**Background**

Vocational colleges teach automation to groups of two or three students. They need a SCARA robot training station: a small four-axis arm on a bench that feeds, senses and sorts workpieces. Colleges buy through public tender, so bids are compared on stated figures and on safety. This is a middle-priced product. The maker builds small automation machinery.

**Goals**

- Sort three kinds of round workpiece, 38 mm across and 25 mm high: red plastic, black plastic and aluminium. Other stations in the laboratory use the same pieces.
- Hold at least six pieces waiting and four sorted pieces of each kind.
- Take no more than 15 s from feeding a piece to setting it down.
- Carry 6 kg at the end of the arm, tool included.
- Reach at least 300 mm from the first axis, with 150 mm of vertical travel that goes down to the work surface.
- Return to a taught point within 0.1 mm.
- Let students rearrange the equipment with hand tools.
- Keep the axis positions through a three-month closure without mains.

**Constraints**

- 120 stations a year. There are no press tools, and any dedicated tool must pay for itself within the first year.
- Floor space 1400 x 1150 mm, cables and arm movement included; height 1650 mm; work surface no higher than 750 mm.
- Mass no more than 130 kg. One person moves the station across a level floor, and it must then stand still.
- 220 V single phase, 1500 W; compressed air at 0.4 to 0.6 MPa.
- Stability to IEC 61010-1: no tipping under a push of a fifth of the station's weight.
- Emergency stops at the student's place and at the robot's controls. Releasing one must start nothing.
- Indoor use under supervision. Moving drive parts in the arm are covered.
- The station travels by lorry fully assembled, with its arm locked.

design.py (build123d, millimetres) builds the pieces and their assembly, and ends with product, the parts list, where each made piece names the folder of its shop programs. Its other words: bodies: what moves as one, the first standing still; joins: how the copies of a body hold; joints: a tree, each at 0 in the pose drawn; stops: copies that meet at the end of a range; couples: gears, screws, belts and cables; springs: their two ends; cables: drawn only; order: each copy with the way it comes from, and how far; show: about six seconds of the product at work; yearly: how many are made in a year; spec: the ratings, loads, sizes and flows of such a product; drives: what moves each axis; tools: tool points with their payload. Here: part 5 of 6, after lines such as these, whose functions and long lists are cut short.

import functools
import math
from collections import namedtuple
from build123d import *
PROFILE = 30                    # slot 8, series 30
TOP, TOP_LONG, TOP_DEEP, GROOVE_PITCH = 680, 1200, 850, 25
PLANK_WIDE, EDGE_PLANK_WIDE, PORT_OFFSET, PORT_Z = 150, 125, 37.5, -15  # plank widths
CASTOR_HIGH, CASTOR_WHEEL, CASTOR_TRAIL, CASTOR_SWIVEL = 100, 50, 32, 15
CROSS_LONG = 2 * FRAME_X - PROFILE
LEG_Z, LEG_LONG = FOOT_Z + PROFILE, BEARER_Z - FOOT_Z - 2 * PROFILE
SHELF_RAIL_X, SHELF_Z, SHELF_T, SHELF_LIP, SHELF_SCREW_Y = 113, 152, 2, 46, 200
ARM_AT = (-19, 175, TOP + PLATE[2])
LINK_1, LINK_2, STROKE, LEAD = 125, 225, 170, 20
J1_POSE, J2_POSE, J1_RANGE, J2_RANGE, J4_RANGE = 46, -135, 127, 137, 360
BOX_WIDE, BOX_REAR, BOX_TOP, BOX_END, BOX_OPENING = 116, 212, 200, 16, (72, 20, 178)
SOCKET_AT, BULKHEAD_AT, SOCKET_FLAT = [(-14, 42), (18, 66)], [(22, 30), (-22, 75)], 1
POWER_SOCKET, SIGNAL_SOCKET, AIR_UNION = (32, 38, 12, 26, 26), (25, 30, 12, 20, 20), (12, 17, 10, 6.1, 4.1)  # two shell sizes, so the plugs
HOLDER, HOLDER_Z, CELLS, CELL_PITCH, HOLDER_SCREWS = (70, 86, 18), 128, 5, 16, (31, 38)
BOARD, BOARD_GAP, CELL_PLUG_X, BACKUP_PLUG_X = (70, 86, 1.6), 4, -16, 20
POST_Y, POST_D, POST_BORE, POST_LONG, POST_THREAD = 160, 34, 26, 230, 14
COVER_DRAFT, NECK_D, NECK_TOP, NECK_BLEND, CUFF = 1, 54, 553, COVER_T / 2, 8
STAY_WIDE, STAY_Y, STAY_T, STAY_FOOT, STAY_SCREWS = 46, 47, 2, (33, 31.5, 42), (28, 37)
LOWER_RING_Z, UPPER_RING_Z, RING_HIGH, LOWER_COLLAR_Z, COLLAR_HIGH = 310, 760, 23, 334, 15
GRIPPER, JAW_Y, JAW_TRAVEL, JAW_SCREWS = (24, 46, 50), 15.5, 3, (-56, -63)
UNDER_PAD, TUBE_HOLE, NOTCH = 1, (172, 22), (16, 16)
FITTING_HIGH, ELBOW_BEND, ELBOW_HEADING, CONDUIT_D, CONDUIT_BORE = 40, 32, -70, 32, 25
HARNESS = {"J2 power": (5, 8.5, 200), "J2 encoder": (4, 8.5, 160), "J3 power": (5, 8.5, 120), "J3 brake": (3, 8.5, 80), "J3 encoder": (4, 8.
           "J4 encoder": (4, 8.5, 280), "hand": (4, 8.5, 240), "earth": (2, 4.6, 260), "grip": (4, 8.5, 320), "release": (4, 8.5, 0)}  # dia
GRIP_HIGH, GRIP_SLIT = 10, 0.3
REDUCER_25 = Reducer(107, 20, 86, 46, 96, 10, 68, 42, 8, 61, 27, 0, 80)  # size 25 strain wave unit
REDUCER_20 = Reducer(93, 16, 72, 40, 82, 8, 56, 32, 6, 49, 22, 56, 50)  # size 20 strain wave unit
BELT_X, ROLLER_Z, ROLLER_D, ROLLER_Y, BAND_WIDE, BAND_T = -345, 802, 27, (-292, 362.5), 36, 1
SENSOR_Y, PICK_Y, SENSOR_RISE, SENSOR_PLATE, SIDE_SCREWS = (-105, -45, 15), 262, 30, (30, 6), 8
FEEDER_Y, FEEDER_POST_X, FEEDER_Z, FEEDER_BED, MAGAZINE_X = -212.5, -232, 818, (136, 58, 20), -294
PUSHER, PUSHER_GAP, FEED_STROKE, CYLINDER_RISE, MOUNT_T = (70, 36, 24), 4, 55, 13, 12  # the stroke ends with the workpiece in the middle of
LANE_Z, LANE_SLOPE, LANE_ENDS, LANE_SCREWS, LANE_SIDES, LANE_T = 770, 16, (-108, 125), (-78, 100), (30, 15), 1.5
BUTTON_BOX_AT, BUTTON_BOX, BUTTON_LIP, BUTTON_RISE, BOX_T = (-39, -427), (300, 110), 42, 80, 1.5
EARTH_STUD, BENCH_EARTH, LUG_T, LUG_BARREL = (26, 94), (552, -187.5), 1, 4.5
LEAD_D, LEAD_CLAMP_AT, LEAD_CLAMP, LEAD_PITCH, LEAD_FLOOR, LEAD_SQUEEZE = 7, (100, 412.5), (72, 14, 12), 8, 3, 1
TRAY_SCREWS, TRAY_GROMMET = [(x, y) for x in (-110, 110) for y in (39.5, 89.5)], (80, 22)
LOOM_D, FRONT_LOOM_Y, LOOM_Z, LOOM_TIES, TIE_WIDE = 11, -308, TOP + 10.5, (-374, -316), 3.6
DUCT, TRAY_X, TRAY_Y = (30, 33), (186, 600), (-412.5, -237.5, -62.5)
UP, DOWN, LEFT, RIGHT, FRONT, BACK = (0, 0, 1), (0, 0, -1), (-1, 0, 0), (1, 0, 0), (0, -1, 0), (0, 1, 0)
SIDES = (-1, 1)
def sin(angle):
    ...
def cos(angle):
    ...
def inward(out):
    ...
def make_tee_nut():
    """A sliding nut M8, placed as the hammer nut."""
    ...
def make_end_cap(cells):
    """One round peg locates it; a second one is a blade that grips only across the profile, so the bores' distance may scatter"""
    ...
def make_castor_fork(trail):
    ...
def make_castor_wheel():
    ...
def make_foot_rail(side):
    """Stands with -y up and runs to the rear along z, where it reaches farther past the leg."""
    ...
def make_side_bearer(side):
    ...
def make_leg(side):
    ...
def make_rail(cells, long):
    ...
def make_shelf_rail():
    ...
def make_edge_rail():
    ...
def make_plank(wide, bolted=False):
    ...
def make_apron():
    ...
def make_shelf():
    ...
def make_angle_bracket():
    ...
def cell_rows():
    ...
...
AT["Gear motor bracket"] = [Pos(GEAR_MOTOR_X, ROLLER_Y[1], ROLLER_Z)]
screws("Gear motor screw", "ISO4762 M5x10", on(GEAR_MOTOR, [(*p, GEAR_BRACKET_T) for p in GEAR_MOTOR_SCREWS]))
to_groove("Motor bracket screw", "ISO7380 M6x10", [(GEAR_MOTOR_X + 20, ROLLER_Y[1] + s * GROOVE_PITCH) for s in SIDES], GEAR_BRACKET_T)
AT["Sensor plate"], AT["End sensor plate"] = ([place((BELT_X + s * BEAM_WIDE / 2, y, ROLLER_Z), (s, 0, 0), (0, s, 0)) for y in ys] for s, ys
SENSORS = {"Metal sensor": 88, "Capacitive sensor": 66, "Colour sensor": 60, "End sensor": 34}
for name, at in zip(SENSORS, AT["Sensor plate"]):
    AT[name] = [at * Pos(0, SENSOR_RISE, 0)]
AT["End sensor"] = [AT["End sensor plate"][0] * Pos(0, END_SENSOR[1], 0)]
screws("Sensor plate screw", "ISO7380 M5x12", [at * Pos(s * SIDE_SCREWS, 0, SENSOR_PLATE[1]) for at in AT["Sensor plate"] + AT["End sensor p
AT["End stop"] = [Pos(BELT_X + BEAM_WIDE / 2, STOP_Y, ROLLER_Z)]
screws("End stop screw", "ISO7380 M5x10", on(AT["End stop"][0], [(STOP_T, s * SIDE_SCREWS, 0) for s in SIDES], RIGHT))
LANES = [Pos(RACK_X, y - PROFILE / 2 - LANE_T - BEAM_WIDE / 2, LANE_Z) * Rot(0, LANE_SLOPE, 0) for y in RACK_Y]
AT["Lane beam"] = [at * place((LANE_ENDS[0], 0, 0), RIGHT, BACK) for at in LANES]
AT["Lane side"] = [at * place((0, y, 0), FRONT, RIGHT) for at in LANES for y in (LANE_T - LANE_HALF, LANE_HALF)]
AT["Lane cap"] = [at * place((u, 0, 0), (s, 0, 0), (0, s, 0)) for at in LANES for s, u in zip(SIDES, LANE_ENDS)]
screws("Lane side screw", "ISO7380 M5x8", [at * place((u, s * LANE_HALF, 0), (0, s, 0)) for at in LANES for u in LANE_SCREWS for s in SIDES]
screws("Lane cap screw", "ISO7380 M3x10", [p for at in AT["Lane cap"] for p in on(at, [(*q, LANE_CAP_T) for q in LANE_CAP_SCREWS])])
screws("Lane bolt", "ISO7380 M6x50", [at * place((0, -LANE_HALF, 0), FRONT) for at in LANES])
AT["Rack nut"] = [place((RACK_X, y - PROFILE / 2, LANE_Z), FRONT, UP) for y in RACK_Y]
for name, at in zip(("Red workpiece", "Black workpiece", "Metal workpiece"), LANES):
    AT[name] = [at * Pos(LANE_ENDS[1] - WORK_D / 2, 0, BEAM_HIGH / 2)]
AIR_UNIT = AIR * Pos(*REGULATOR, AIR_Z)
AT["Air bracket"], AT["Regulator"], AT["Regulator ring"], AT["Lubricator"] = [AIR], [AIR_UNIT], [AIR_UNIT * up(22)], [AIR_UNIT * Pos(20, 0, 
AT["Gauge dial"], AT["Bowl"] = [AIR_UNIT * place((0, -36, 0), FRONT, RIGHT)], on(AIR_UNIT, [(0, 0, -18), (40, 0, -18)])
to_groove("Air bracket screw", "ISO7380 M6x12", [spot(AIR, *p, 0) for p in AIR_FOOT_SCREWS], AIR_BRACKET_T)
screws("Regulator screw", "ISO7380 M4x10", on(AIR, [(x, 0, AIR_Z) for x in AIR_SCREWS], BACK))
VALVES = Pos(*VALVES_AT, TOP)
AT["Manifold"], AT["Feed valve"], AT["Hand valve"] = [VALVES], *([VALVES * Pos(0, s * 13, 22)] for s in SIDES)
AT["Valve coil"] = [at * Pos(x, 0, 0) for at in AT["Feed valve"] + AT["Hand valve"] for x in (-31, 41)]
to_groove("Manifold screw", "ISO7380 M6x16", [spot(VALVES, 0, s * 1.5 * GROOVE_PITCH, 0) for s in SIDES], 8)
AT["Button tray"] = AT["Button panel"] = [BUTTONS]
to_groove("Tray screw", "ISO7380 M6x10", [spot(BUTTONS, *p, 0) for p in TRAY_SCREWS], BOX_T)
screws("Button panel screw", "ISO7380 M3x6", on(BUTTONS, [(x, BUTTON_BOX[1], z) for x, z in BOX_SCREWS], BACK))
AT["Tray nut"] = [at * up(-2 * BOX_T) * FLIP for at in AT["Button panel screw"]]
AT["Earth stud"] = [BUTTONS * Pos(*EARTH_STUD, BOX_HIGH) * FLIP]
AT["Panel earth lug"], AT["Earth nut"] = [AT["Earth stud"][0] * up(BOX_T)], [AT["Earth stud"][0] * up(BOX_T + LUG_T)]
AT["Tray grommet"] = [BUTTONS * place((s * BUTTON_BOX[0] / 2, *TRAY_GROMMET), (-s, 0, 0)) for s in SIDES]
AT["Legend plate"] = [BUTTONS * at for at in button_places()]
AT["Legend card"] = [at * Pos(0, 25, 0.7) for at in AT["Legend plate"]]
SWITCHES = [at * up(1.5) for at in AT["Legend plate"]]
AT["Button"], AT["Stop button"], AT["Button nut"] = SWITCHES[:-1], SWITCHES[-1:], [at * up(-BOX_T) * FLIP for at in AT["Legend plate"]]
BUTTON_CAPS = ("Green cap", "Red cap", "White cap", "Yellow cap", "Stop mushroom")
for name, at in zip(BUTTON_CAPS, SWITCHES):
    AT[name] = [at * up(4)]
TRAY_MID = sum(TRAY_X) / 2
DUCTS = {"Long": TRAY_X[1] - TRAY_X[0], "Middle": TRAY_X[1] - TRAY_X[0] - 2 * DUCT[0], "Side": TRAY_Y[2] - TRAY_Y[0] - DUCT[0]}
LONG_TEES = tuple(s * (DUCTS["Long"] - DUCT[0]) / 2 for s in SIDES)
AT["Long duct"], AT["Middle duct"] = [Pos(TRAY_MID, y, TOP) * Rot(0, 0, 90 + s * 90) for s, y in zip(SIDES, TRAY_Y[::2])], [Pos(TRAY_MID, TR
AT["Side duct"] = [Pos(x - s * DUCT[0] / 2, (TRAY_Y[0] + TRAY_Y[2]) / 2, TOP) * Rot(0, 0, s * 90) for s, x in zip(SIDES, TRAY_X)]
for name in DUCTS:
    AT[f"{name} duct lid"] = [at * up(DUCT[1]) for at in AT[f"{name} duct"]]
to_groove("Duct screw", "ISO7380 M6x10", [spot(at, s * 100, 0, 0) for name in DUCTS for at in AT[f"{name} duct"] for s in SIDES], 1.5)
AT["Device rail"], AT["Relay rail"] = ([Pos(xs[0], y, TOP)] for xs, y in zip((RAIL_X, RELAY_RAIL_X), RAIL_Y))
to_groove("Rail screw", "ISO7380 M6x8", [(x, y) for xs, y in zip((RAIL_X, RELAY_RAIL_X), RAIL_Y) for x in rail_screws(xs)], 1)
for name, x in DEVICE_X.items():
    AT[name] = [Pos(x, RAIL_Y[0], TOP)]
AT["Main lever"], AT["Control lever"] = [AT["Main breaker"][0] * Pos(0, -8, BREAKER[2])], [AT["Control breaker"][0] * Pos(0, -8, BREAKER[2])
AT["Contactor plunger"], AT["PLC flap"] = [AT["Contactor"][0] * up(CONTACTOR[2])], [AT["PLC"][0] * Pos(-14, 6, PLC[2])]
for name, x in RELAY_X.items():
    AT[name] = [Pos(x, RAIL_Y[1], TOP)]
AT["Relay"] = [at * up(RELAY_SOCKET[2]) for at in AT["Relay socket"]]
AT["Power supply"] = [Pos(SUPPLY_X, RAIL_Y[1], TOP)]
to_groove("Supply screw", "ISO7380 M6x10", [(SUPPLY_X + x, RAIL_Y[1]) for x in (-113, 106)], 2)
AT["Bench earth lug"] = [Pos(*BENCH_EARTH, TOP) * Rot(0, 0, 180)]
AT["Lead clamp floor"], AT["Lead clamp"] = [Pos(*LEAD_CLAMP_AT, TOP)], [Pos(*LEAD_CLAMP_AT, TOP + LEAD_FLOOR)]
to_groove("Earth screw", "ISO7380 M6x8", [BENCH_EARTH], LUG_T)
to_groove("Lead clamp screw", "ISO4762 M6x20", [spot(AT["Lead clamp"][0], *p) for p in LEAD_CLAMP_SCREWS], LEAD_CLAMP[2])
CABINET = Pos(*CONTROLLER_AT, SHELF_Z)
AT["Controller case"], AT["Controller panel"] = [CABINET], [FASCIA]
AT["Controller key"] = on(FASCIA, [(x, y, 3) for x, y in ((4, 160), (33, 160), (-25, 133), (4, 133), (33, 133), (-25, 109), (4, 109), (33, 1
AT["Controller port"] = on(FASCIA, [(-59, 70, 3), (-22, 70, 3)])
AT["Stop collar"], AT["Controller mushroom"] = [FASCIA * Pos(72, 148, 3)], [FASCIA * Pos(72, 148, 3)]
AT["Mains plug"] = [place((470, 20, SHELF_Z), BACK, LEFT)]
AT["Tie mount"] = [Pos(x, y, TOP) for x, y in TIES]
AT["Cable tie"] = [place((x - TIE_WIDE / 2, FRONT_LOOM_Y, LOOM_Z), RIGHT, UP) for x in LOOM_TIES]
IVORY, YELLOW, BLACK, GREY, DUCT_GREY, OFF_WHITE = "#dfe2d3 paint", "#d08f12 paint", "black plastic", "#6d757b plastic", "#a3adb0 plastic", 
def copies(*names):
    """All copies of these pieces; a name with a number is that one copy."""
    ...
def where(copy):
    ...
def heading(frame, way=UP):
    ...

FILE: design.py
COUPLES = [
    {"follows": "J1 motor", "drive": "J1", "ratio": -REDUCER_25.ratio, "between": ["J1 wave generator-1", "J1 flexspline-1"], "unit": True},
    {"follows": "J2 motor", "drive": "J2", "ratio": REDUCER_20.ratio, "between": ["J2 wave generator-1", "J2 flexspline-1"], "unit": True},
    # For pure roll the screw nut also turns with J4, one to one; a couple has one drive only
    {"follows": "screw nut", "drive": "J3", "ratio": -360 / LEAD, "between": ["Screw nut-1", "Quill-1"], "unit": True},
    {"follows": "J3 motor", "drive": "screw nut", "between": ["J3 motor pulley-1", "Lift pulley-1"], "belt": "Lift belt-1"},
    {"follows": "idler", "drive": "J4", "between": ["Idler pinion-1", "Roll pulley-1"], "belt": "Second roll belt-1"},
    {"follows": "J4 motor", "drive": "idler", "between": ["J4 motor pulley-1", "Idler pulley-1"], "belt": "First roll belt-1"},
    {"follows": "idle roller", "drive": "conveyor", "between": ["Idle roller-1", "Drive roller-1"], "belt": "Conveyor belt-1"},
]

DRIVES = [
    {"joint": "J1", "by": ["J1 stator-1", "J1 rotor-1"], "rated": 70, "peak": 150, "speed": 375},
    {"joint": "J2", "by": ["J2 stator-1", "J2 rotor-1"], "rated": 24, "peak": 60, "speed": 612},
    {"joint": "J3", "by": ["J3 stator-1", "J3 rotor-1"], "rated": 120, "peak": 350, "speed": 1177, "brake": True, "with": "J4"},
    {"joint": "J4", "by": ["J4 stator-1", "J4 rotor-1"], "rated": 3.5, "peak": 10, "speed": 2411},
    # One piston closes both jaws; each is listed with its share at 0.5 and 0.6 MPa
    {"joint": "near jaw", "by": ["Gripper body-1", "Gripper jaw-1"], "rated": 34, "peak": 40, "speed": 60},
    {"joint": "far jaw", "by": ["Gripper body-1", "Gripper jaw-2"], "rated": 34, "peak": 40, "speed": 60},
    {"joint": "feed", "by": ["Cylinder barrel-1", "Piston rod-1"], "rated": 80, "peak": 120, "speed": 200},
    {"joint": "conveyor", "by": ["Conveyor gearbox-1", "Conveyor shaft-1"], "rated": 1, "peak": 3, "speed": 360},
]
STOPS = [{"joint": name, "at": end, "between": [a, b]} for name, travel, a, b in
         (("near jaw", JAW_TRAVEL, "Gripper jaw-1", "Gripper body-1"), ("far jaw", JAW_TRAVEL, "Gripper jaw-2", "Gripper body-1"), ("feed", FEED_STROKE, "Piston rod-1", "Cylinder barrel-1")) for end in (0, travel)]
BELLOWS_ENDS = [{"copy": "Lower bellows-1", "from": ["forearm", spot(QUILL, 0, 0, NOSE_SHOULDER)], "to": ["lower ring", spot(QUILL, 0, 0, LOWER_RING_Z + CUFF)]},
                {"copy": "Upper bellows-1", "from": ["forearm", spot(QUILL, 0, 0, NECK_TOP - CUFF)], "to": ["upper ring", spot(QUILL, 0, 0, UPPER_RING_Z - CUFF)]}]


def joined(kind, firsts, seconds):
    seconds = copies(*seconds)
    return [[a, b, kind] for a, b in zip(copies(*firsts), seconds * (len(copies(*firsts)) if len(seconds) == 1 else 1), strict=True)]


def plank_under(copy):
    return min(copies("Top plank", "Arm plank", "Edge plank"), key=lambda plank: abs(where(plank).position.Y - where(copy).position.Y))


JOINS = [
    *joined("press", ["Wide end cap"], ["Left foot rail", "Left foot rail", "Right foot rail", "Right foot rail", "Left bearer", "Right bearer"]),
    *joined("press", ["End cap"], ["Edge rail-1", "Edge rail-1", "Edge rail-2", "Edge rail-2", "Conveyor post", "Rack post"]),
    *joined("snap", ["Edge strip", "Leg strip", "Rail strip"], ["Edge rail", "Mirrored leg-1", "Leg-1", "Apron rail-1"]),
    *joined("press", ["Base dowel"], ["Mounting plate"]),
    *joined("press", ["Housing dowel"], ["Base"]),
    *joined("press", ["Dog dowel"], ["First link"]),
    *joined("press", ["Stay nut"], ["Conduit stay-1"] * 2 + ["Conduit stay-2"] * 3),
    *joined("press", ["Post pin"], ["Post foot", "Feeder bed"]),
    *joined("press", ["Stop sleeve"], ["Buffer screw"]),
    *joined("press", ["Harness grip"], ["Conduit post", "Grip clip"]),
    *joined("press", ["Tray nut", "Earth stud"], ["Button tray", "Button tray", "Button panel"]),
    *joined("press", ["Ledge dowel"], ["Forearm frame"]),
    *joined("press", ["Idler bearing outer"], ["Idler housing"]),
    *joined("press", ["Ring bearing outer"], ["Bellows ring"]),
    *joined("press", ["Ring cap"], ["Bellows ring-2"]),
    *joined("snap", ["Shaft snap ring"], ["Quill"]),
    *joined("press", ["Idler bearing inner"], ["Idler shaft"]),
    *joined("press", ["Roller bearing inner"], ["Idle roller", "Idle roller", "Drive roller", "Drive roller"]),
    *joined("tie", ["Conduit elbow", "Tag"], ["Tag string"]),  # the tag hangs loose on the knotted loop
    *joined("clamp", ["Stroke collar"], ["Quill"]),
    *joined("glue", ["Stroke cushion"], ["Stroke collar"]),
    *joined("clamp", ["Nose clamp", "Band clamp"], ["Lower bellows", "Lower cuff", "Upper bellows", "Upper cuff"]),
    *joined("press", ["Lower bellows", "Upper bellows", "Lower cuff", "Upper cuff"], ["Forearm frame", "Forearm cover", "Bellows ring"]),
    *joined("glue", ["Magazine socket", "Magazine ring"], ["Magazine tube"]),
    *joined("rests", ["Red workpiece", "Black workpiece", "Metal workpiece", "Controller case", "Mains plug"], ["Lane beam", "Shelf", "Shelf"]),
    *joined("snap", list(DEVICE_X), ["Device rail"]),
    *joined("snap", list(RELAY_X), ["Relay rail"]),
    *([tie, plank_under(tie), "glue"] for tie in copies("Tie mount")),
]


# ---------------------------------------------------------------- order of assembly
# The screws of the arm, the hand and the conveyor's drive, the conduit post and the cylinder's nose are set with medium thread locker.
# The J2 motor, which stands above its grease, is bedded on flange sealant.
def put(*names, way=UP, travel=60):
    return [{"put": copies(*names), "from": way, "travel": travel}]


def each(*names, way=UP, travel=60):
    return [step for c in copies(*names) for step in put(c, way=way, travel=travel)]


def along(*names, way=UP, travel=40):
    """Each copy comes along its own axis; those that come the same way share a step."""
    ways = {}
    for c in copies(*names):
        ways.setdefault(heading(where(c), way), []).append(c)
    return [{"put": some, "from": w, "travel": travel} for w, some in ways.items()]


def drop_in(*names):
    return [{"put": [c], "from": heading(where(c)), "travel": 15, "turn": {"at": spot(where(c), 0, 0, 0), "axis": heading(where(c)), "angle": 90}} for c in copies(*names)]


def groove_nuts(*screw_names):
    """The nuts for these screws go into the top just before the piece that covers them."""
    spots = [tuple(where(c).position)[:2] for c in copies(*screw_names)]
    return drop_in(*(nut for nut in copies("Groove nut") if any(math.dist(tuple(where(nut).position)[:2], p) < 1 for p in spots)))


def bolt_up(profiles, *ends):
    """The bolts that go into these ends of legs or rails."""
    into = lambda bolt, end: (bolt.position - end.position).length < 2 * PROFILE and abs(bolt.z_axis.direction.dot(end.z_axis.direction)) > 0.9
    return along(*(c for c in copies("Leg bolt", "Rail bolt") if any(into(where(c), where(p) * up(z)) for p in copies(*profiles) for z in ends)), travel=90)


def aside(name, steps, way=UP, travel=100):
    return [{"group": name, "steps": steps}, {"put": [f"@{name}"], "from": way, "travel": travel}]


def wound(*names):
    """The endless belts are looped slack over their wheels before these are fixed, and then tensioned; listed as wound"""
    return [{"put": [c], "in_place": "wound"} for c in copies(*names)]


def motor_module(axis, k, extra=()):
    return aside(f"{axis} motor", put(f"{axis} stator", f"{axis} rotor", f"{axis} encoder", *extra) + put(f"Motor plate-{k}", way=DOWN) + along(f"{axis} motor screw", travel=12)
                 + put(f"{axis} motor pulley", way=DOWN) + along(f"Pulley set screw-{k}"), travel=160)


def reducer_parts(axis):
    return [f"{axis} {part}" for part in ("circular spline", "cross rollers", "flexspline", "shaft seal")]


def ring_module(k, way):
    steps = put(f"Bellows ring-{k}") + put(f"Ring bearing outer-{k}", f"Ring bearing inner-{k}", way=inward(way)) + put(f"Bore snap ring-{k}", way=inward(way), travel=10)
    return put(f"Shaft snap ring-{2 * k}", way=way, travel=80) + aside(f"bellows ring {k}", steps, way, 80) + put(f"Shaft snap ring-{2 * k - 1}", way=way, travel=80)


def arm_bearer(k):
    rail = f"Cross rail-{k + 2}"
    steps = put(rail) + put(f"Bearer nut-{2 * k - 1}", way=LEFT, travel=CROSS_LONG / 2) + put(f"Bearer nut-{2 * k}", way=RIGHT, travel=CROSS_LONG / 2)
    return aside(f"arm bearer {k}", steps, travel=80) + bolt_up([rail], 0, CROSS_LONG)


def stay_module(k, extra=()):
    return aside(f"stay {k}", put(f"Conduit stay-{k}") + along(f"Stay nut-{2 * k - 1}", f"Stay nut-{2 * k}", travel=10) + list(extra), travel=200)


FRAME_NUTS, ANGLE_SCREWS, LOW_RAILS = copies("Frame nut"), copies("Angle screw"), copies("Cross rail")[:2]
BENCH_STEPS = (
    put("Left foot rail") + [step for rail in LOW_RAILS for step in put(rail, way=RIGHT) + bolt_up([rail], 0)] + put("Right foot rail", way=RIGHT) + bolt_up(LOW_RAILS, CROSS_LONG)
    + put("Shelf rail", travel=80) + drop_in(*FRAME_NUTS[:4]) + put("Angle bracket-1", "Angle bracket-2", way=LEFT) + along(*ANGLE_SCREWS[:4], travel=15)
    + [step for leg in copies("Leg", "Mirrored leg") for step in put(leg) + bolt_up([leg], 0)]
    + [step for rail in copies("Apron rail") for step in put(rail, travel=120) + bolt_up([rail], 0, CROSS_LONG)]
    + put("Left bearer", "Right bearer") + bolt_up(["Leg", "Mirrored leg"], LEG_LONG) + arm_bearer(1) + arm_bearer(2)
    + put("Castor nut-1", "Castor nut-2", way=FRONT, travel=130) + put("Castor nut-3", "Castor nut-4", way=BACK, travel=130)
    + [step for kind in ("Castor", "Rigid castor") for k in (1, 2) for step in put(f"{kind} fork-{k}", f"{kind} wheel-{k}", way=DOWN)] + along("Wide end cap") + put("Leg strip", "Rail strip", way=FRONT)
    + each("Top plank", "Arm plank", "Edge plank") + along("Edge rail", way=RIGHT) + along("Plank screw", travel=50) + put("Edge strip") + along(*copies("End cap")[:4])
    + drop_in(*FRAME_NUTS[4:12]) + put(*copies("Angle bracket")[2:], way=DOWN, travel=80) + along(*ANGLE_SCREWS[4:], travel=15)
    + drop_in(*FRAME_NUTS[12:16]) + put("Shelf", travel=100) + along("Shelf screw") + drop_in(*FRAME_NUTS[16:]) + put("Apron", way=FRONT) + along("Apron screw"))
J1_STEPS = (
    put("Gear housing") + put("J1 motor seal", way=DOWN) + put("J1 stator", "J1 rotor", "J1 encoder", way=DOWN) + along("J1 motor screw", travel=20) + put("J1 wave generator") + along("J1 cam screw")
    + put("J1 O-ring") + put(*reducer_parts("J1")) + along("J1 reducer screw") + along("Buffer screw-1", "Buffer screw-2") + along("Stop sleeve-1", "Stop sleeve-2"))
PANEL_STEPS = (
    put("Rear panel") + along("Power socket", "Panel socket", "Air union") + along("Power socket nut", "Socket nut", "Union nut")
    + aside("batteries", put("Battery holder") + put("Encoder cell", way=heading(PANEL)) + along("Battery board") + along("Board screw"), heading(PANEL, DOWN)) + along("Holder screw"))
# The upper bearing is pressed onto the bare shaft, up to its head. The lower one goes in last, by a sleeve on both rings, with the head on the anvil.
IDLER_STEPS = (
    put("Idler housing") + aside("idler shaft", put("Idler shaft") + put("Idler bearing outer-2", "Idler bearing inner-2", way=DOWN, travel=80), travel=80)
    + put("Idler bearing outer-1", "Idler bearing inner-1", way=DOWN))
SCREW_SET_STEPS = (
    put("Nut housing") + put("Quill", "Screw nut", "Screw nut ring", "Screw nut balls", travel=220) + along("Screw ring screw") + put("Lift pulley", way=DOWN, travel=200) + along("Lift pulley screw")
    + aside("idler", IDLER_STEPS)
    + along("Idler screw") + put("Idler spacer", way=DOWN) + along("Idler key", travel=6) + put("Idler pinion", way=DOWN) + put("Idler pulley", way=DOWN) + along("Pulley set screw-3", "Pinion set screw", travel=8))
FOREARM_STEPS = (
    put("Forearm frame") + put("Ledge dowel") + put("Floor grommet") + put("J2 stator", "J2 rotor", "J2 encoder", travel=110) + along("J2 motor screw") + put("J2 wave generator", way=DOWN)
    + along("J2 cam screw") + put("J2 O-ring", way=DOWN) + put(*reducer_parts("J2"), way=DOWN) + along("J2 reducer screw", "Side screw")
    + put("Spline nut", "Spline nut ring", "Spline nut balls", travel=120) + along("Spline ring screw") + put("Roll pulley") + along("Roll pulley screw") + put("Tall post", "Short post")
    + aside("screw set", SCREW_SET_STEPS, travel=220) + along("Nut housing screw") + motor_module("J4", 2) + motor_module("J3", 1, ["J3 brake"]) + wound(*BELTS) + along("Motor plate screw")
    + stay_module(1) + stay_module(2, along("Stay nut-5", travel=10) + along("Grip clip", way=RIGHT) + along("Clip screw") + along("Harness grip-2")) + along("Stay screw")
    + put("Stroke cushion-1", way=DOWN, travel=100) + put("Stroke collar-1", way=DOWN, travel=100) + put("Stroke cushion-2", travel=100) + put("Stroke collar-2", travel=100) + along("Collar screw")
    + put("Transport bracket", way=DOWN) + along("Bracket screw", "Bracket bolt") + along("Bracket nut")
    + aside("lid", put("Rear lid") + put("Hand socket") + along("Hand socket screw") + along("Hand socket nut")) + along("Lid screw"))
HAND_STEPS = (
    put("Gripper body", "Gripper jaw") + put("Hand adapter") + along("Gripper screw") + along("Finger", way=DOWN) + along("Finger screw") + along("Hand elbow"))
ARM_STEPS = (
    put("Mounting plate") + along("Plate screw", travel=60) + put("Base dowel") + put("Base") + along("Base bolt") + put("Housing dowel") + aside("conduit post", put("Conduit post") + put("Harness grip-1", way=DOWN)) + put("Post fitting")
    + aside("support", put("Support bar") + put("Support plate", way=FRONT) + along("Support bar screw"), FRONT, 40) + along("Support screw")
    + aside("J1 drive", J1_STEPS, travel=120) + along("Housing bolt") + along("Hatch") + along("Hatch screw") + aside("rear panel", PANEL_STEPS, heading(PANEL)) + along("Panel screw") + along("Power plug", "Cable plug")
    + aside("link", put("First link") + put("Dog dowel", way=DOWN) + put("Stop dog", way=DOWN) + along("Dog screw", travel=60) + put("Buffer screw-3") + put("Stop sleeve-3")) + along("J1 output bolt") + put("Shoulder cap") + along(*copies("Cap screw")[:4])
    + aside("forearm", FOREARM_STEPS, travel=60) + along("J2 output bolt") + put("Elbow cap", way=DOWN, travel=20) + along(*copies("Cap screw")[4:])
    + put("Forearm cover", travel=320) + along("Cover screw") + put("Conduit plate") + along("Roof screw") + put("Conduit swivel", "Conduit elbow")
    + ring_module(1, DOWN) + ring_module(2, UP) + aside("lower boot", put("Lower bellows", "Lower cuff") + put("Nose clamp") + put("Band clamp-1", way=DOWN), DOWN)
    + aside("upper boot", put("Upper bellows", "Upper cuff") + put("Band clamp-3") + put("Band clamp-2", way=DOWN), UP, 230) + put("Ring cap") + aside("hand", HAND_STEPS, DOWN, 50) + along("Adapter set screw") + put("Tag") + wound("Tag string"))


def post_module(k, post):
    foot_screws = (f"Foot screw-{2 * k - 1}", f"Foot screw-{2 * k}")
    return groove_nuts(*foot_screws) + aside(f"post {k}", put(f"Post foot-{k}") + put(f"Post pin-{k}") + put(post) + along(f"Post screw-{k}"), travel=30) + along(*foot_screws)


def lane_module(k):
    pair, fours = slice(2 * k - 2, 2 * k), slice(4 * k - 4, 4 * k)
    steps = (put(f"Lane beam-{k}") + put(f"Lane side-{2 * k - 1}", way=FRONT) + put(f"Lane side-{2 * k}", way=BACK) + along(*copies("Lane side screw")[fours])
             + along(*copies("Lane cap")[pair]) + along(*copies("Lane cap screw")[fours]))
    return post_module(k + 3, f"Rack post-{k}") + drop_in(f"Rack nut-{k}") + aside(f"lane {k}", steps, FRONT) + along(f"Lane bolt-{k}", travel=55)


def roller_module(roller, left, right):
    bearings = [step for k, way in ((left, LEFT), (right, RIGHT)) for step in put(f"Roller bearing outer-{k}", f"Roller bearing inner-{k}", way=way)]
    return put(f"Cheek-{left}", way=LEFT) + aside(roller.lower(), put(roller) + bearings, RIGHT, 60) + put(f"Cheek-{right}", way=RIGHT)


POST_STEPS = (
    put("Tie mount") + [step for k, post in enumerate(copies("Feeder post", "Conveyor post"), 1) for step in post_module(k, post)]
    + [step for k in (3, 2, 1) for step in lane_module(k)] + put(*copies("End cap")[4:]))
CONVEYOR_STEPS = (
    put("Conveyor bed") + roller_module("Idle roller", 1, 2) + roller_module("Drive roller", 3, 4)
    + along("Cheek screw") + wound("Conveyor belt") + along("Sensor plate", "End sensor plate") + along("Sensor plate screw") + along(*SENSORS) + put("End stop", way=RIGHT) + along("End stop screw") + put("Coupling", way=LEFT))
MODULE_STEPS = (
    POST_STEPS + aside("conveyor", CONVEYOR_STEPS, RIGHT, 20) + along("Bed screw")
    + groove_nuts("Motor bracket screw") + aside("gear motor", put("Conveyor gearbox", "Conveyor shaft", "Conveyor motor", "Motor end cap") + put("Gear motor bracket", way=RIGHT) + along("Gear motor screw"), LEFT, 40)
    + along("Motor bracket screw", "Coupling screw") + aside("bed", put("Feeder bed") + put("Post pin-7", way=DOWN)) + along("Feeder bed screw")
    + put("Magazine socket") + along("Socket screw") + along("Magazine sensor") + put("Magazine tube") + put("Magazine ring")
    + aside("cylinder", put("Cylinder barrel", "Piston rod", "Reed switch") + put("Cylinder mount", way=LEFT) + along("Rod nut") + put("Pusher", way=LEFT) + along("Cylinder elbow"), RIGHT, 30)
    + along("Mount screw")
    + put("Red workpiece", "Black workpiece", "Metal workpiece", way=heading(LANES[0]))
    + groove_nuts("Air bracket screw") + put("Air bracket") + along("Air bracket screw") + put("Regulator", "Regulator ring", "Gauge dial", "Lubricator", "Bowl", way=FRONT) + along("Regulator screw")
    + groove_nuts("Manifold screw") + put("Manifold", "Feed valve", "Hand valve", "Valve coil") + along("Manifold screw"))
CONTROL_STEPS = (
    groove_nuts("Tray screw") + put("Button tray") + along("Tray nut", travel=10) + along("Tray screw") + along("Tray grommet", travel=10)
    + aside("buttons", put("Button panel") + put("Earth stud") + along("Panel earth lug", travel=15) + along("Earth nut", travel=15)
            + put("Legend plate", "Legend card", way=heading(AT["Button"][0])) + put("Button", "Stop button", *BUTTON_CAPS, way=heading(AT["Button"][0]))
            + along("Button nut", travel=50), travel=130) + along("Button panel screw")
    + groove_nuts("Rail screw") + put("Device rail", "Relay rail") + along("Rail screw") + groove_nuts("Earth screw") + put("Bench earth lug") + along("Earth screw")
    + groove_nuts("Lead clamp screw") + put("Lead clamp floor") + put("Lead clamp") + along("Lead clamp screw") + groove_nuts("Supply screw") + put("Power supply") + along("Supply screw")
    + [step for parts in (("Main breaker", "Main lever"), ("Contactor", "Contactor plunger"), ("Control breaker", "Control lever"), ("PLC", "PLC flap"), ("Terminal block",), ("Relay socket", "Relay"),
                          ("Safety relay",), ("Link terminals",)) for step in put(*parts)]
    + groove_nuts("Duct screw") + put("Long duct") + put("Side duct") + put("Middle duct") + along("Duct screw") + each("Long duct lid", "Side duct lid", "Middle duct lid")
    + [{"put": copies("Controller case", "Controller panel", "Controller key", "Controller port", "Stop collar", "Controller mushroom"), "path": [[0, 0, 12], [-20, 0, 0], [0, -360, 0]]}]
    + put("Mains plug", travel=40) + [{"put": [tie], "in_place": "tied"} for tie in copies("Cable tie")])

# ---------------------------------------------------------------- cables
# Mains, 220 V, 7 A, in cores of 1 mm2: plug, lead clamp, terminal block, 10 A main breaker (overcurrent and earth leakage). From there one branch runs
# through the contactor and the terminal block to the robot controller (4.5 A), the other through the 4 A control breaker to the supply.
# Earth: terminal block to supply, controller, bench lug and the button panel's stud; power cable to the J1 motor and base; earth wire to the forearm.
# 24 V, 6.5 A, by the link terminals: PLC, safety relay, sensors; behind the safety relay: valves, belt relay, conveyor motor. 3.6 V, 0.2 mA: battery board to the encoders.
# J1 to J4 motors: the controller's four servo stages, by the power cable (1.25 mm2, 8 A peak, 15 of its 19 poles) and one power lead each. J3 brake: its
# 24 V brake output, by the power cable and the brake lead. Encoders: its encoder inputs, by the signal cable and one lead each, backed by the battery lead.
# Hand socket: its hand inputs, by the hand lead. Conveyor motor: belt relay, 1.5 A. A loom is drawn as one sleeve, and its cores end on it
# PLC inputs, 14: four barrel sensors, magazine sensor, two reed switches, the green, red and white buttons, the robot's ready, done and grip, stop circuit closed.
# PLC outputs, 9: belt relay, four valve coils, the robot's start, servo on and two lane bits. The robot's signals run in the control lead, 18 x 0.14 mm2.
# Stop: two channels run from the safety relay through the box's stop button and then the controller's. Either button, or a loss of mains, opens the relay:
# two contacts open the controller's two stop inputs, which brakes the axes, cuts the servo stages and closes the J3 brake; the third cuts the feed of the
# PLC's outputs and of the belt; the delayed one drops the contactor a second later. Releasing the button starts nothing. The relay closes again only
# on the yellow reset button, and only if the contactor's mirror contact shows that it has dropped; the PLC then waits for the green start button.
# Air, 0.4 to 0.6 MPa: the shop's hose plugs into the regulator; oiler, manifold, then the feed valve by two 4 mm tubes to the cylinder, and the hand
# valve by two 6 mm tubes to the base and two 4 mm tubes through the conduit to the gripper. Without current the feed valve vents both ends of the
# cylinder, whose throttles meter the air going in, and the hand valve stays as it is, so nothing moves or drops. The valves are bought units, so "spec" lists no flows.
def cable(d, finish, *runs):
    """Runs are (body, frame, points); a point may carry its own direction as three more numbers."""
    spots = [(body, (frame * Pos(p[:3])).position, Vector(heading(frame, p[3:])) if p[3:] else None) for body, frame, points in runs for p in points]
    through = []
    for k, (body, at, way) in enumerate(spots):
        steps = [b[1] - a[1] for a, b in zip(spots[max(k - 1, 0):k + 1], spots[max(k, 1):k + 2])]
        way = way or sum((step.normalized() for step in steps), Vector())
        through.append([body, [round(v, 2) for v in at], [round(v, 4) for v in way.normalized()]])
    return {"d": d, "finish": finish, "through": through}


def fixed(*points):
    return ("bench", Location(), points)


def coil(centre, r, turns, z, rise, start):
    return [(centre[0] + r * cos(start + 90 * k), centre[1] + r * sin(start + 90 * k), z + rise * k / 4, -sin(start + 90 * k), cos(start + 90 * k), 0) for k in range(int(4 * turns) + 1)]


BLACK_LEAD, GREY_LEAD, BLUE_TUBE = "black rubber", "grey rubber", "#1f63c8 plastic"
BROWN_WIRE, BLUE_WIRE, EARTH_WIRE, RED_WIRE = "#7a4a20 plastic", "#2a58b0 plastic", "#7aa02a plastic", "red plastic"
POST_MOUTH, ELBOW_MOUTH = BOX_TOP + 3 + POST_LONG + 46, (ELBOW_BEND + 22, FITTING_HIGH + 1 + ELBOW_BEND)
POWER_PIN, SIGNAL_PIN = ((-x, BOX_REAR - 12, z) for x, z in SOCKET_AT)
PLUG_Z = HOLDER[2] + BOARD_GAP + BOARD[2] + 2
AIR_PINS = [(-x, BOX_REAR - 12, z) for x, z in BULKHEAD_AT]


def harness(name, finish, pin, *inside):
    """A lead from the rear panel through the grip in the post's foot, up the conduit, round one open turn under the roof and through the forearm's grip.
    It lies loose over the metre between the grips. Laid straight with the arm stretched out, it twists 165 degrees each way at most; here it is drawn
    untwisted in the folded pose, simplified. The open turn also lets the cover rise 150 mm, which bares the plugs."""
    (u, v), k = harness_place(name), list(HARNESS).index(name)
    loop = coil((-2, 0), 22 + 5 * (k % 2), 0.75, 560 - 5 * (k // 2), -40, -90)
    x, y, _ = Vector(heading(ELBOW, (-u, v, 0))) + Vector(0, POST_Y, 0)
    return cable(HARNESS[name][0], finish, ("bench", BASE, [(*pin, *FRONT), (x, y, pin[2] + 45, *UP), (x, y, POST_MOUTH, *UP)]),
                 ("conduit elbow", ELBOW, [(ELBOW_MOUTH[0], v, ELBOW_MOUTH[1] - u, *LEFT), (ELBOW_BEND, v, ELBOW_MOUTH[1] - u, *LEFT), (u, v, FITTING_HIGH + 1, *DOWN), (u, v, -12, *DOWN)]),
                 ("forearm", ARM_2, loop), ("forearm", AT["Grip clip"][0], [(u, v, -2, *UP), (u, v, GRIP_HIGH + 2, *UP)]), ("forearm", ARM_2, inside[0]), *inside[1:])


def hand_tube(name, side):
    """Ends in a spiral beside the hand, which gives the slack for the whole stroke and roll."""
    x, y = TUBE_HOLE[0], TUBE_HOLE[1] + 2.4 * side
    port = AT["Hand elbow"][side > 0]
    return harness(name, BLUE_TUBE, AIR_PINS[side > 0],
                   [(48, -14 + 3 * side, 522), (100, -10 + 3 * side, 530), (128, 18 + 3 * side, 490, *DOWN), (128, 18 + 3 * side, 432, *DOWN), (150, y, 413, *RIGHT), (x, y, 396, *DOWN), (x, y, 380, *DOWN)],
                   ("lower ring", QUILL, [(-48, 34 + 3 * side, 316, *DOWN), *coil((-38, 18), 12, 4, 296 + 2.1 * side, -8.5, 180)]),
                   ("quill", QUILL, [(-34, -30, 260 + 4 * side)] + [(0, -48, 266)] * (side > 0)), ("quill", port, [(30, 0, 8, *LEFT), (8, 0, 8, *LEFT)]))


def terminal(name, sizes, pole, side=-1):
    """The mouth of a screw terminal, and the way out of it."""
    return (*spot(AT[name][0], terminal_places(sizes[0], sizes[5])[pole], side * (sizes[1] / 2 - 4), sizes[3] - 10), 0, side, 0)


def supply_terminal(y):
    return (*spot(AT["Power supply"][0], -107, y, 16), *UP)


def to_duct(start, lane, duct):
    """From a terminal through the nearest slot into the front (0), middle (1) or rear (2) duct."""
    x = min((TRAY_MID + u for u in duct_holes(DUCTS["Middle" if duct == 1 else "Long"])), key=lambda u: abs(u - start[0]))
    side = 1 if start[1] > TRAY_Y[duct] else -1
    over = [(start[0], start[1] + 14, start[2] + 22, *BACK)] if start[5] else []
    down = [(x, TRAY_Y[duct] + side * 23, TOP + 36, *DOWN)] if duct == 2 and start[2] > TOP + 45 else []
    return [start, *over, *down, *((x, TRAY_Y[duct] + side * y, TOP + 12 + lane % 3 * 3, 0, -side, 0) for y in (16, 11))]


def to_middle(start, lane):
    """From a terminal into the duct that it faces, and from an outer one round by a side duct into the middle one."""
    duct = 1 if start[5] or (TRAY_Y[1] - start[1]) * start[4] > 0 else 1 + start[4]
    run = to_duct(start, lane, duct)
    if duct == 1:
        return run
    (x, _, z), t = run[-1][:3], 1 - duct
    corner = TRAY_MID + t * LONG_TEES[1]
    return [*run, *[(x + 10 * t, TRAY_Y[duct], z, t, 0, 0)] * (abs(corner - x) > 30), (corner - 12 * t, TRAY_Y[duct], z, t, 0, 0), (corner, TRAY_Y[duct] + 12 * t, z, 0, t, 0),
            (corner, TRAY_Y[1] - 12 * t, z, 0, t, 0), (corner - 12 * t, TRAY_Y[1], z, -t, 0, 0)]


def wire(finish, a, b, lane, d=2):
    there, back = to_middle(a, lane), [(*p[:3], *inward(p[3:])) for p in to_middle(b, lane)[::-1]]
    start, end = there[-1][0], back[0][0]
    s = 1 if end > start else -1
    xs = (start + 14 * s, end - 14 * s) if abs(end - start) > 60 else [(start + end) / 2]
    return cable(d, finish, fixed(*there, *((x, TRAY_Y[1], there[-1][2], s, 0, 0) for x in xs), *back))


LOOM_END = (TRAY_X[0] + 75, TRAY_Y[1], TOP + 15)


def to_sleeve(finish, start, lane, end=LOOM_END, d=2):
    """A core from its terminal to where its loom ends in the middle duct, or its lead in the rear one."""
    run = to_middle(start, lane) if end == LOOM_END else to_duct(start, lane, 2)
    s = 1 if end[0] > run[-1][0] else -1
    return cable(d, finish, fixed(*run, (run[-1][0] + 10 * s, end[1], run[-1][2], s, 0, 0), (*end, s, 0, 0)))


def jumper(finish, a, b, rise, d=2):
    return cable(d, finish, fixed(a, ((a[0] + b[0]) / 2, a[1] + 14, a[2] + rise, *RIGHT), (*b[:3], *FRONT)))


def lug_mouth(name, m):
    at = AT[name][0]
    return (*spot(at, m + 6, 0, LUG_BARREL / 2), *heading(at, RIGHT))


def into_tray(y):
    x, s = TRAY_X[0] + DUCT[0] / 2, 1 if y < TRAY_Y[1] else -1
    z = TOP + 15 + 6 * s
    return [(TRAY_X[0] - 14, y - 4 * s, z, *RIGHT), (x + 3, y + 30 * s, z, 0, s, 0), (x - 6, TRAY_Y[1] - 36 * s, z, 0, s, 0), (x + 28, TRAY_Y[1], z, *RIGHT), (*LOOM_END[:2], z, *RIGHT)]


def machine_cable(d, k, r, turns, plug):
    x, y, z = spot(CABINET, *CONTROLLER_SOCKETS[k])
    end = spot(AT[plug][0], 0, 0, 20)
    centre, top = (238, 10), SHELF_Z + d / 2 + 1 + (d + 0.5) * turns
    return cable(d, BLACK_LEAD, fixed((x, y + 16, z, *BACK), *coil(centre, r, turns, SHELF_Z + d / 2 + 1, d + 0.5, 0), (centre[0] + r - 60, 190, top + 60),
                                      (end[0], 480, 480), (end[0], 492, end[2] - 62, *UP), (end[0], end[1] + 22, end[2], *FRONT), (*end, *FRONT)))


def lead_end(lane):
    return (DEVICE_X["Terminal block"] - 50, TRAY_Y[2] + LEAD_PITCH * lane, TOP + 22)


def bench_lead(lane, start):
    """From the shelf over the rear edge, through the clamp and along the rear loom into the tray: control lead (-1), controller's supply (0), mains (1).
    The first two hang in a loop under the top."""
    x, y, z = LEAD_CLAMP_AT[0] + LEAD_PITCH * lane, LEAD_CLAMP_AT[1], TOP + LEAD_FLOOR + (LEAD_D - LEAD_SQUEEZE) / 2
    loop = [(400, -20 - 12 * lane, 420), (130, -100, 470, *LEFT), (62 + 10 * lane, -100, 330, *DOWN), (-22, -100, 205 - 40 * lane, *LEFT), (-100 - 18 * lane, -100, 330, *UP), (-60, 20, 560, *BACK)]
    over_top = [(x - 30, 400, 560), (x, 452, 660, *UP), (x, y + 12, z, *FRONT), (x, y - 10, z, *FRONT), *((141 + LEAD_PITCH * lane, v, TOP + 21, *FRONT) for v in (305, -22)), (TRAY_X[0] - 8, *lead_end(lane)[1:], *RIGHT)]
    to_plc = [(204, -100, TOP + 22, *FRONT), (198, -195, TOP + 22, *FRONT), (229, TRAY_Y[1] + 9, TOP + 15, *RIGHT), (LOOM_END[0], TRAY_Y[1] + 9, TOP + 15, *RIGHT)]
    return cable(LEAD_D, BLACK_LEAD, start, fixed(*(loop if lane < 1 else [(420, 190, 260)]), *over_top, *(to_plc if lane < 0 else [(*lead_end(lane), *RIGHT)])))


at_block, at_main, at_control, at_contactor, at_plc, at_relay, at_safety, at_link = (functools.partial(terminal, name, sizes) for name, sizes in (
    ("Terminal block", TERMINALS), ("Main breaker", BREAKER), ("Control breaker", SMALL_BREAKER), ("Contactor", CONTACTOR), ("PLC", PLC), ("Relay socket", RELAY_SOCKET),
    ("Safety relay", SAFETY_RELAY), ("Link terminals", LINK_TERMINALS)))
MAINS_CORES, MAINS_D = (BROWN_WIRE, BLUE_WIRE, EARTH_WIRE), 2.5
SUPPLY_EARTH, SUPPLY_NEUTRAL, SUPPLY_LIVE, PLUS, MINUS = (supply_terminal(y) for y in (15, 27, 39, -15, -27))
GROMMET_Y, GROMMET_Z = BUTTON_BOX_AT[1] + TRAY_GROMMET[0], TOP + TRAY_GROMMET[1]
BOX_LEFT, BOX_RIGHT = (BUTTON_BOX_AT[0] + s * BUTTON_BOX[0] / 2 for s in SIDES)


def out_of_box(k=None):
    """Through the right grommet to the tray: the loom low in its bore, and lead k on an arc above it."""
    y, z = (0, -3.6) if k is None else (7.2 * cos(15 + 30 * k), 7.2 * sin(15 + 30 * k))
    return [*((BOX_RIGHT + x, GROMMET_Y + y, GROMMET_Z + z, *RIGHT) for x in (-8, 6)), (148 + y, -385, TOP + 21 + z, 0.3, -1, 0), *into_tray(TRAY_Y[0])]


def over_union(at):
    """An air tube comes to its union from the left, and passes over the plugs if it must cross them."""
    x, _, z = spot(at, 0, 0, 0)
    return [(-70, 424, z + 18, *RIGHT), (x - 20, 424, z + 18, *RIGHT)] if x > ARM_AT[0] else [(x - 26, 440, z, *RIGHT)]


VALVE_PORTS = [spot(at, x, 0, 28) for at in AT["Feed valve"] + AT["Hand valve"] for x in (-4, 16)]
CABLES = [
    cable(CONDUIT_D, GREY, ("bench", BASE, [(0, POST_Y, POST_MOUTH - 10, *UP)]), ("conduit elbow", ELBOW, [(ELBOW_MOUTH[0] - 10, 0, ELBOW_MOUTH[1], *LEFT)])),
    cable(6, BLACK_LEAD, ("bench", BASE, [(*POWER_PIN, *FRONT), (12, 110, 70), (8, -30, 130), (8, -60, 190, *UP), (0, -39, 214, *BACK)])),
    cable(4, GREY_LEAD, ("bench", BASE, [(*SIGNAL_PIN, *FRONT), (-20, 110, 80), (-8, -28, 135), (-4, -53, 178, *UP), (0, -39, 193, *BACK)])),
    cable(3, BLACK_LEAD, ("bench", HOLDER_AT, [(BACKUP_PLUG_X + 1, 0, PLUG_Z, *UP), (BACKUP_PLUG_X + 1, 16, PLUG_Z + 18, *BACK)]),
          ("bench", BASE, [(SIGNAL_PIN[0], 165, SIGNAL_PIN[2] + 24, *DOWN), (SIGNAL_PIN[0], SIGNAL_PIN[1], SIGNAL_PIN[2] + SIGNAL_SOCKET[4] / 2 - 2, *BACK)])),
    *(cable(1, finish, ("bench", HOLDER_AT, [(s * 25.2, y, 7.3, s, 0, 0), (s * 37, y, 20, *UP), (s * 30, y, PLUG_Z + 9, -s, 0, 0), (CELL_PLUG_X - 1.25 + 1.25 * s, y, PLUG_Z, *DOWN)]))
      for y in cell_rows() for s, finish in zip(SIDES, (BLACK_LEAD, RED_WIRE))),
    harness("J2 power", BLACK_LEAD, POWER_PIN, [(27, -18, 486, *BACK), (27, 20, 484, *BACK), (26, 37, 462, *DOWN), (8, 35, 441, *LEFT)]),
    harness("J2 encoder", GREY_LEAD, SIGNAL_PIN, [(22, -18, 494, *BACK), (22, 24, 490, *BACK), (21, 39, 475, *DOWN), (8, 36, 462, *LEFT)]),
    harness("J3 power", BLACK_LEAD, POWER_PIN, [(25, -14, 501, *BACK), (25, 10, 500, *BACK), (41, 26, 500, *RIGHT)]),
    harness("J3 brake", BLACK_LEAD, POWER_PIN, [(28, -10, 508), (29, 12, 524), (41, 26, 530, *RIGHT)]),
    harness("J3 encoder", GREY_LEAD, SIGNAL_PIN, [(32, -10, 512), (30, 16, 544), (41, 26, 562, *RIGHT)]),

    harness("J4 power", BLACK_LEAD, POWER_PIN, [(25, -30, 484), (41, -28, 473, *RIGHT)]),
    harness("J4 encoder", GREY_LEAD, SIGNAL_PIN, [(41, -26, 491, *RIGHT)]),
    harness("hand", GREY_LEAD, SIGNAL_PIN, [(21, -14, 483, *BACK), (4, 4, 480, *LEFT), (-22, 2, 480, *LEFT), (-36.5, 0, 465, *DOWN), (-36.5, 0, 451, *DOWN), (-49, 0, 437, *LEFT), (-59, 0, 439, *LEFT)]),
    harness("earth", EARTH_WIRE, POWER_PIN, [(STAY_SCREWS[0], -STAY_SCREWS[1], z, *DOWN) for z in (470, 402)]),
    hand_tube("grip", -1),
    hand_tube("release", 1),
    machine_cable(14, 0, 88, 3, "Power plug"),
    machine_cable(12, 1, 70, 2, "Cable plug"),
    cable(LOOM_D, BLACK_LEAD, fixed((-500, 125, 745, *FRONT), (-480, 80, LOOM_Z + 22), (-480, 10, LOOM_Z + 2), (-497, -100, LOOM_Z), (-502, -255, LOOM_Z), *((x, FRONT_LOOM_Y, LOOM_Z, *RIGHT) for x in (-450, *LOOM_TIES, -290)),
                                (BOX_LEFT - 6, GROMMET_Y, GROMMET_Z, *RIGHT), *out_of_box())),
    cable(LOOM_D, BLACK_LEAD, fixed((-345, 402, LOOM_Z, *RIGHT), (-175, 400, LOOM_Z), (60, 396, LOOM_Z), (142, 305, LOOM_Z, *FRONT), (140, -25, LOOM_Z, *FRONT), *into_tray(TRAY_Y[2]))),
    *(cable(d, BLACK_LEAD, ("bench", at, [(0, 0, -45, *DOWN)]), fixed((at.position.X + 22, GROMMET_Y, GROMMET_Z + 8, *RIGHT), *out_of_box(k)))
      for k, (d, at) in enumerate(zip((3, 3, 3, 3, 4), SWITCHES))),
    cable(MAINS_D, EARTH_WIRE, fixed(lug_mouth("Panel earth lug", 4), (BOX_RIGHT - 70, GROMMET_Y + 14, TOP + 80, *DOWN), *out_of_box(5))),
    cable(2, BLACK_LEAD, ("bench", AT["Magazine sensor"][0], [(0, 0, 16, *UP)]), fixed((-270, -275, 800), (-225, -280, 735, *DOWN), (-200, -312, LOOM_Z + 6, *RIGHT))),
    *(cable(4, BLACK_LEAD, ("bench", AT[name][0], [(0, 0, SENSORS[name], *UP)]), fixed((-484, y - 6, 790, *DOWN), (-494, y - 50, LOOM_Z + 8, *FRONT))) for name, y in zip(SENSORS, SENSOR_Y)),
    cable(4, BLACK_LEAD, ("bench", AT["End sensor"][0], [(0, 0, SENSORS["End sensor"], *UP)]), fixed((-272, 290, 812), (-300, 380, 745), (-278, 400, LOOM_Z + 6, *RIGHT))),
    cable(5, BLACK_LEAD, ("bench", AT["Motor end cap"][0], [(0, 0, 24, *UP)]), fixed((-456, 205, 735, *DOWN), (-456, 260, LOOM_Z, *BACK), (-456, 370, LOOM_Z, *BACK), (-410, 410, LOOM_Z, *RIGHT), (-345, 402, LOOM_Z, *RIGHT))),
    *(cable(3, "light grey plastic", ("bench", at, [(0, 11, 10, *UP)]), fixed((at.position.X - 22, FEEDER_Y - 38, 815), (-205, -262, 740, *DOWN), (-235, -310, LOOM_Z + 8, *LEFT))) for at in AT["Reed switch"]),
    *(cable(3, BLACK_LEAD, ("bench", at, [(0, 0, 32, *UP)]), fixed((at.position.X + 6, at.position.Y + 40, 755), (-520, 140, 752), (-500, 125, 745, *FRONT))) for at in AT["Valve coil"]),
    cable(6, BLUE_TUBE, ("bench", AIR_UNIT, [(68, 0, 0, *RIGHT), (105, -10, -35, *DOWN)]), ("bench", VALVES, [(40, 75, 18, *LEFT), (14, 50, 15, *FRONT), (14, 30, 15, *FRONT)])),
    *(cable(4, BLUE_TUBE, fixed((*port, *UP), (port[0] + 30, port[1], 775, *RIGHT), (-440, 34 + 5 * k, TOP + 5, *RIGHT), (-316 + 5 * k, -30, TOP + 7, *FRONT), (-312 + 5 * k, -140, TOP + 5, *FRONT),
                                (-270, -172 + 5 * k, TOP + 5, *RIGHT), (spot(at, 0, 0, 0)[0], -160, 790, *UP)), ("bench", at, [(20, 0, 8, *LEFT), (8, 0, 8, *LEFT)]))
      for k, (port, at) in enumerate(zip(VALVE_PORTS[:2], AT["Cylinder elbow"]))),
    *(cable(6, BLUE_TUBE, fixed((*port, *UP), (port[0] + 30, port[1] + 6, 775 - 10 * k, *RIGHT), (-430, 95 - 8 * k, TOP + 4, *RIGHT), (-308 + 7 * k, 170, TOP + 8, *BACK), (-308 + 7 * k, 260, TOP + 8, *BACK),
                                (-250, 300 - 7 * k, TOP + 8, *RIGHT), (-150, 350 - 7 * k, TOP + 8), (-110, 420, 730), *over_union(at)), ("bench", at, [(0, 0, 14, *DOWN), (0, 0, 4, *DOWN)]))
      for k, (port, at) in enumerate(zip(VALVE_PORTS[2:], AT["Air union"]))),
    bench_lead(1, ("bench", AT["Mains plug"][0], [(0, 15, 50, *UP)])),
    *(bench_lead(lane, ("bench", CABINET, [(x, y + 16, z, *BACK)])) for lane, (x, y, z) in zip((0, -1), CONTROLLER_SOCKETS[2:])),
    # mains
    *(to_sleeve(finish, at_block(pole, 1), pole, lead_end(lane), MAINS_D) for lane, poles in ((1, (0, 1, 2)), (0, (4, 5, 3))) for pole, finish in zip(poles, MAINS_CORES)),
    *(core for pole, finish in enumerate(MAINS_CORES[:2]) for core in (
        wire(finish, at_block(pole), at_main(pole), pole, MAINS_D),
        jumper(finish, at_main(pole, 1), at_contactor(pole, 1), 10 + 4 * pole, MAINS_D),
        jumper(finish, at_contactor(pole, 1), at_control(pole, 1), 10 + 4 * pole, MAINS_D),
        wire(finish, at_contactor(pole), at_block(4 + pole), pole + 1, MAINS_D),
        wire(finish, at_control(pole), (SUPPLY_LIVE, SUPPLY_NEUTRAL)[pole], pole, MAINS_D))),
    # earth
    wire(EARTH_WIRE, at_block(2), SUPPLY_EARTH, 2, MAINS_D),
    to_sleeve(EARTH_WIRE, at_block(3), 0, d=MAINS_D),
    cable(MAINS_D, EARTH_WIRE, fixed(lug_mouth("Bench earth lug", 6), (BENCH_EARTH[0] - 22, BENCH_EARTH[1] + 4, TOP + 14, *UP), (*at_block(6)[:3], *BACK))),
    # 24 V: link terminals 0 and 1 are plus, 2 and 3 minus; they feed the PLC, the safety relay and the looms
    *(core for k, (finish, source) in enumerate(((RED_WIRE, PLUS), (BLACK_LEAD, MINUS))) for core in (
        wire(finish, source, at_link(2 * k, 1), k),
        wire(finish, at_link(2 * k + 1, 1), at_plc(k), k + 1),
        wire(finish, at_link(2 * k), at_safety(k, 1), k + 2),
        to_sleeve(finish, at_link(2 * k + 1), k))),
    wire(BLACK_LEAD, at_contactor(3), at_plc(1), 2),
    wire(BLACK_LEAD, at_relay(1, 1), at_safety(1, 1), 0),
    # stop channels: front poles 0 and 2 of the safety relay, the box's button, link terminals 4 and 5, the controller's button, front poles 1 and 3
    *(to_sleeve(RED_WIRE, end, k) for k in range(2) for end in (at_safety(2 * k), at_link(4 + k, 1), at_link(4 + k), at_safety(2 * k + 1))),
    # reset: front pole 4, the yellow button, the contactor's mirror contact, front pole 5
    to_sleeve(BLUE_WIRE, at_safety(4), 2),
    to_sleeve(BLUE_WIRE, at_contactor(2, 1), 0),
    wire(BLUE_WIRE, at_contactor(3, 1), at_safety(5), 1),
    # two contacts to the controller's stop inputs
    *(to_sleeve(RED_WIRE, end, k) for k, end in enumerate((at_safety(6), at_safety(7), at_safety(2, 1), at_safety(3, 1)))),
    # the third feeds the PLC's outputs and the belt relay's contact, and tells the PLC; the delayed one holds the contactor
    jumper(RED_WIRE, at_safety(0, 1), at_safety(4, 1), 10),
    jumper(RED_WIRE, at_safety(4, 1), at_safety(6, 1), 14),
    wire(RED_WIRE, at_safety(5, 1), at_relay(2, 1), 1),
    wire(RED_WIRE, at_safety(5, 1), at_plc(15), 2),
    wire(RED_WIRE, at_plc(0, 1), at_plc(15), 0),
    wire(RED_WIRE, at_safety(7, 1), at_contactor(2), 0),
    # the belt relay's poles are coil, coil, common and contact; the PLC has its inputs in the front row and its outputs in the rear one
    wire(BLUE_WIRE, at_plc(1, 1), at_relay(0, 1), 1),
    to_sleeve(RED_WIRE, at_relay(3, 1), 2),
    *(to_sleeve(BLUE_WIRE, at_plc(pole), pole) for pole in range(2, 15)),
    *(to_sleeve(BLUE_WIRE, at_plc(pole, 1), pole) for pole in range(2, 10)),
]

# ---------------------------------------------------------------- show
PICK, DROP, DIP = (BELT_X, PICK_Y), spot(LANES[0], LANE_ENDS[0] + 28, 0, 0)[:2], -29


def over(x, y, fold=-1):
    """Joint values that bring the quill over a point, with the conduit's elbow turned to its post."""
    dx, dy = x - ARM_AT[0], y - ARM_AT[1]
    j2 = fold * math.degrees(math.acos((dx * dx + dy * dy - LINK_1 ** 2 - LINK_2 ** 2) / (2 * LINK_1 * LINK_2)))
    j1 = math.degrees(math.atan2(dx, -dy) - math.atan2(LINK_2 * sin(j2), LINK_1 + LINK_2 * cos(j2)))
    swivel = math.degrees(math.atan2(POST_Y + LINK_1 * cos(j1), -LINK_1 * sin(j1))) + 90 - j1 - j2 - ELBOW_HEADING
    return {"J1": round(j1 - J1_POSE, 1), "J2": round(j2 - J2_POSE, 1), "conduit swivel": round(swivel - 360), "J4": round(-90 - j1 - j2)}


SHOW = [
    {"move": {"feed": FEED_STROKE}, "seconds": 0.5},
    {"move": {"feed": 0, "conveyor": 2000, **over(*PICK)}, "seconds": 1.6},
    {"move": {"J3": DIP}, "seconds": 0.4},
    {"move": {"near jaw": 1.8, "far jaw": 1.8}, "seconds": 0.2},
    {"move": {"J3": 0}, "seconds": 0.4},
    {"move": over(-130, -40), "seconds": 0.7},
    {"move": {"J3": -110}, "seconds": 0.5},
    {"move": {"J3": 0}, "seconds": 0.5},
    {"move": over(*DROP), "seconds": 1},
    {"move": {"J3": -26}, "seconds": 0.3},
    {"move": {"near jaw": 0, "far jaw": 0}, "seconds": 0.2},
    {"move": {"J3": 0}, "seconds": 0.3},
    {"move": {"J1": 0, "J2": 0, "J4": 0, "conduit swivel": 0}, "seconds": 1},
]

if __name__ == "__main__":
    assembly = Compound(children=[
        *[at * make_foot_rail(-1) for at in AT["Left foot rail"]],  # Left foot rail
        *[at * make_foot_rail(1) for at in AT["Right foot rail"]],  # Right foot rail
        *[at * make_leg(1) for at in AT["Leg"]],  # Leg
        *[at * make_leg(-1) for at in AT["Mirrored leg"]],  # Mirrored leg
        *[at * make_side_bearer(-1) for at in AT["Left bearer"]],  # Left bearer
        *[at * make_side_bearer(1) for at in AT["Right bearer"]],  # Right bearer
        *[at * make_rail(2, CROSS_LONG) for at in AT["Cross rail"]],  # Cross rail
        *[at * make_rail(1, CROSS_LONG) for at in AT["Apron rail"]],  # Apron rail
        *[at * make_shelf_rail() for at in AT["Shelf rail"]],  # Shelf rail
        *[at * make_edge_rail() for at in AT["Edge rail"]],  # Edge rail
        *[at * make_plank(PLANK_WIDE) for at in AT["Top plank"]],  # Top plank
        *[at * make_plank(PLANK_WIDE, True) for at in AT["Arm plank"]],  # Arm plank
        *[at * make_plank(EDGE_PLANK_WIDE) for at in AT["Edge plank"]],  # Edge plank
        *[at * make_apron() for at in AT["Apron"]],  # Apron
        *[at * make_shelf() for at in AT["Shelf"]],  # Shelf
        *[at * make_angle_bracket() for at in AT["Angle bracket"]],  # Angle bracket
        *[at * make_castor_fork(CASTOR_TRAIL) for at in AT["Castor fork"]],  # Castor fork
        *[at * make_castor_fork(0) for at in AT["Rigid castor fork"]],  # Rigid castor fork
        *[at * make_tee_nut() for at in AT["Castor nut"]],  # Castor nut
        *[at * make_tee_nut() for at in AT["Bearer nut"]],  # Bearer nut
        *[at * make_castor_wheel() for at in AT["Castor wheel"]],  # Castor wheel
        *[at * make_castor_wheel() for at in AT["Rigid castor wheel"]],  # Rigid castor wheel
        *[at * make_end_cap(2) for at in AT["Wide end cap"]],  # Wide end cap
        *[at * make_end_cap(1) for at in AT["End cap"]],  # End cap
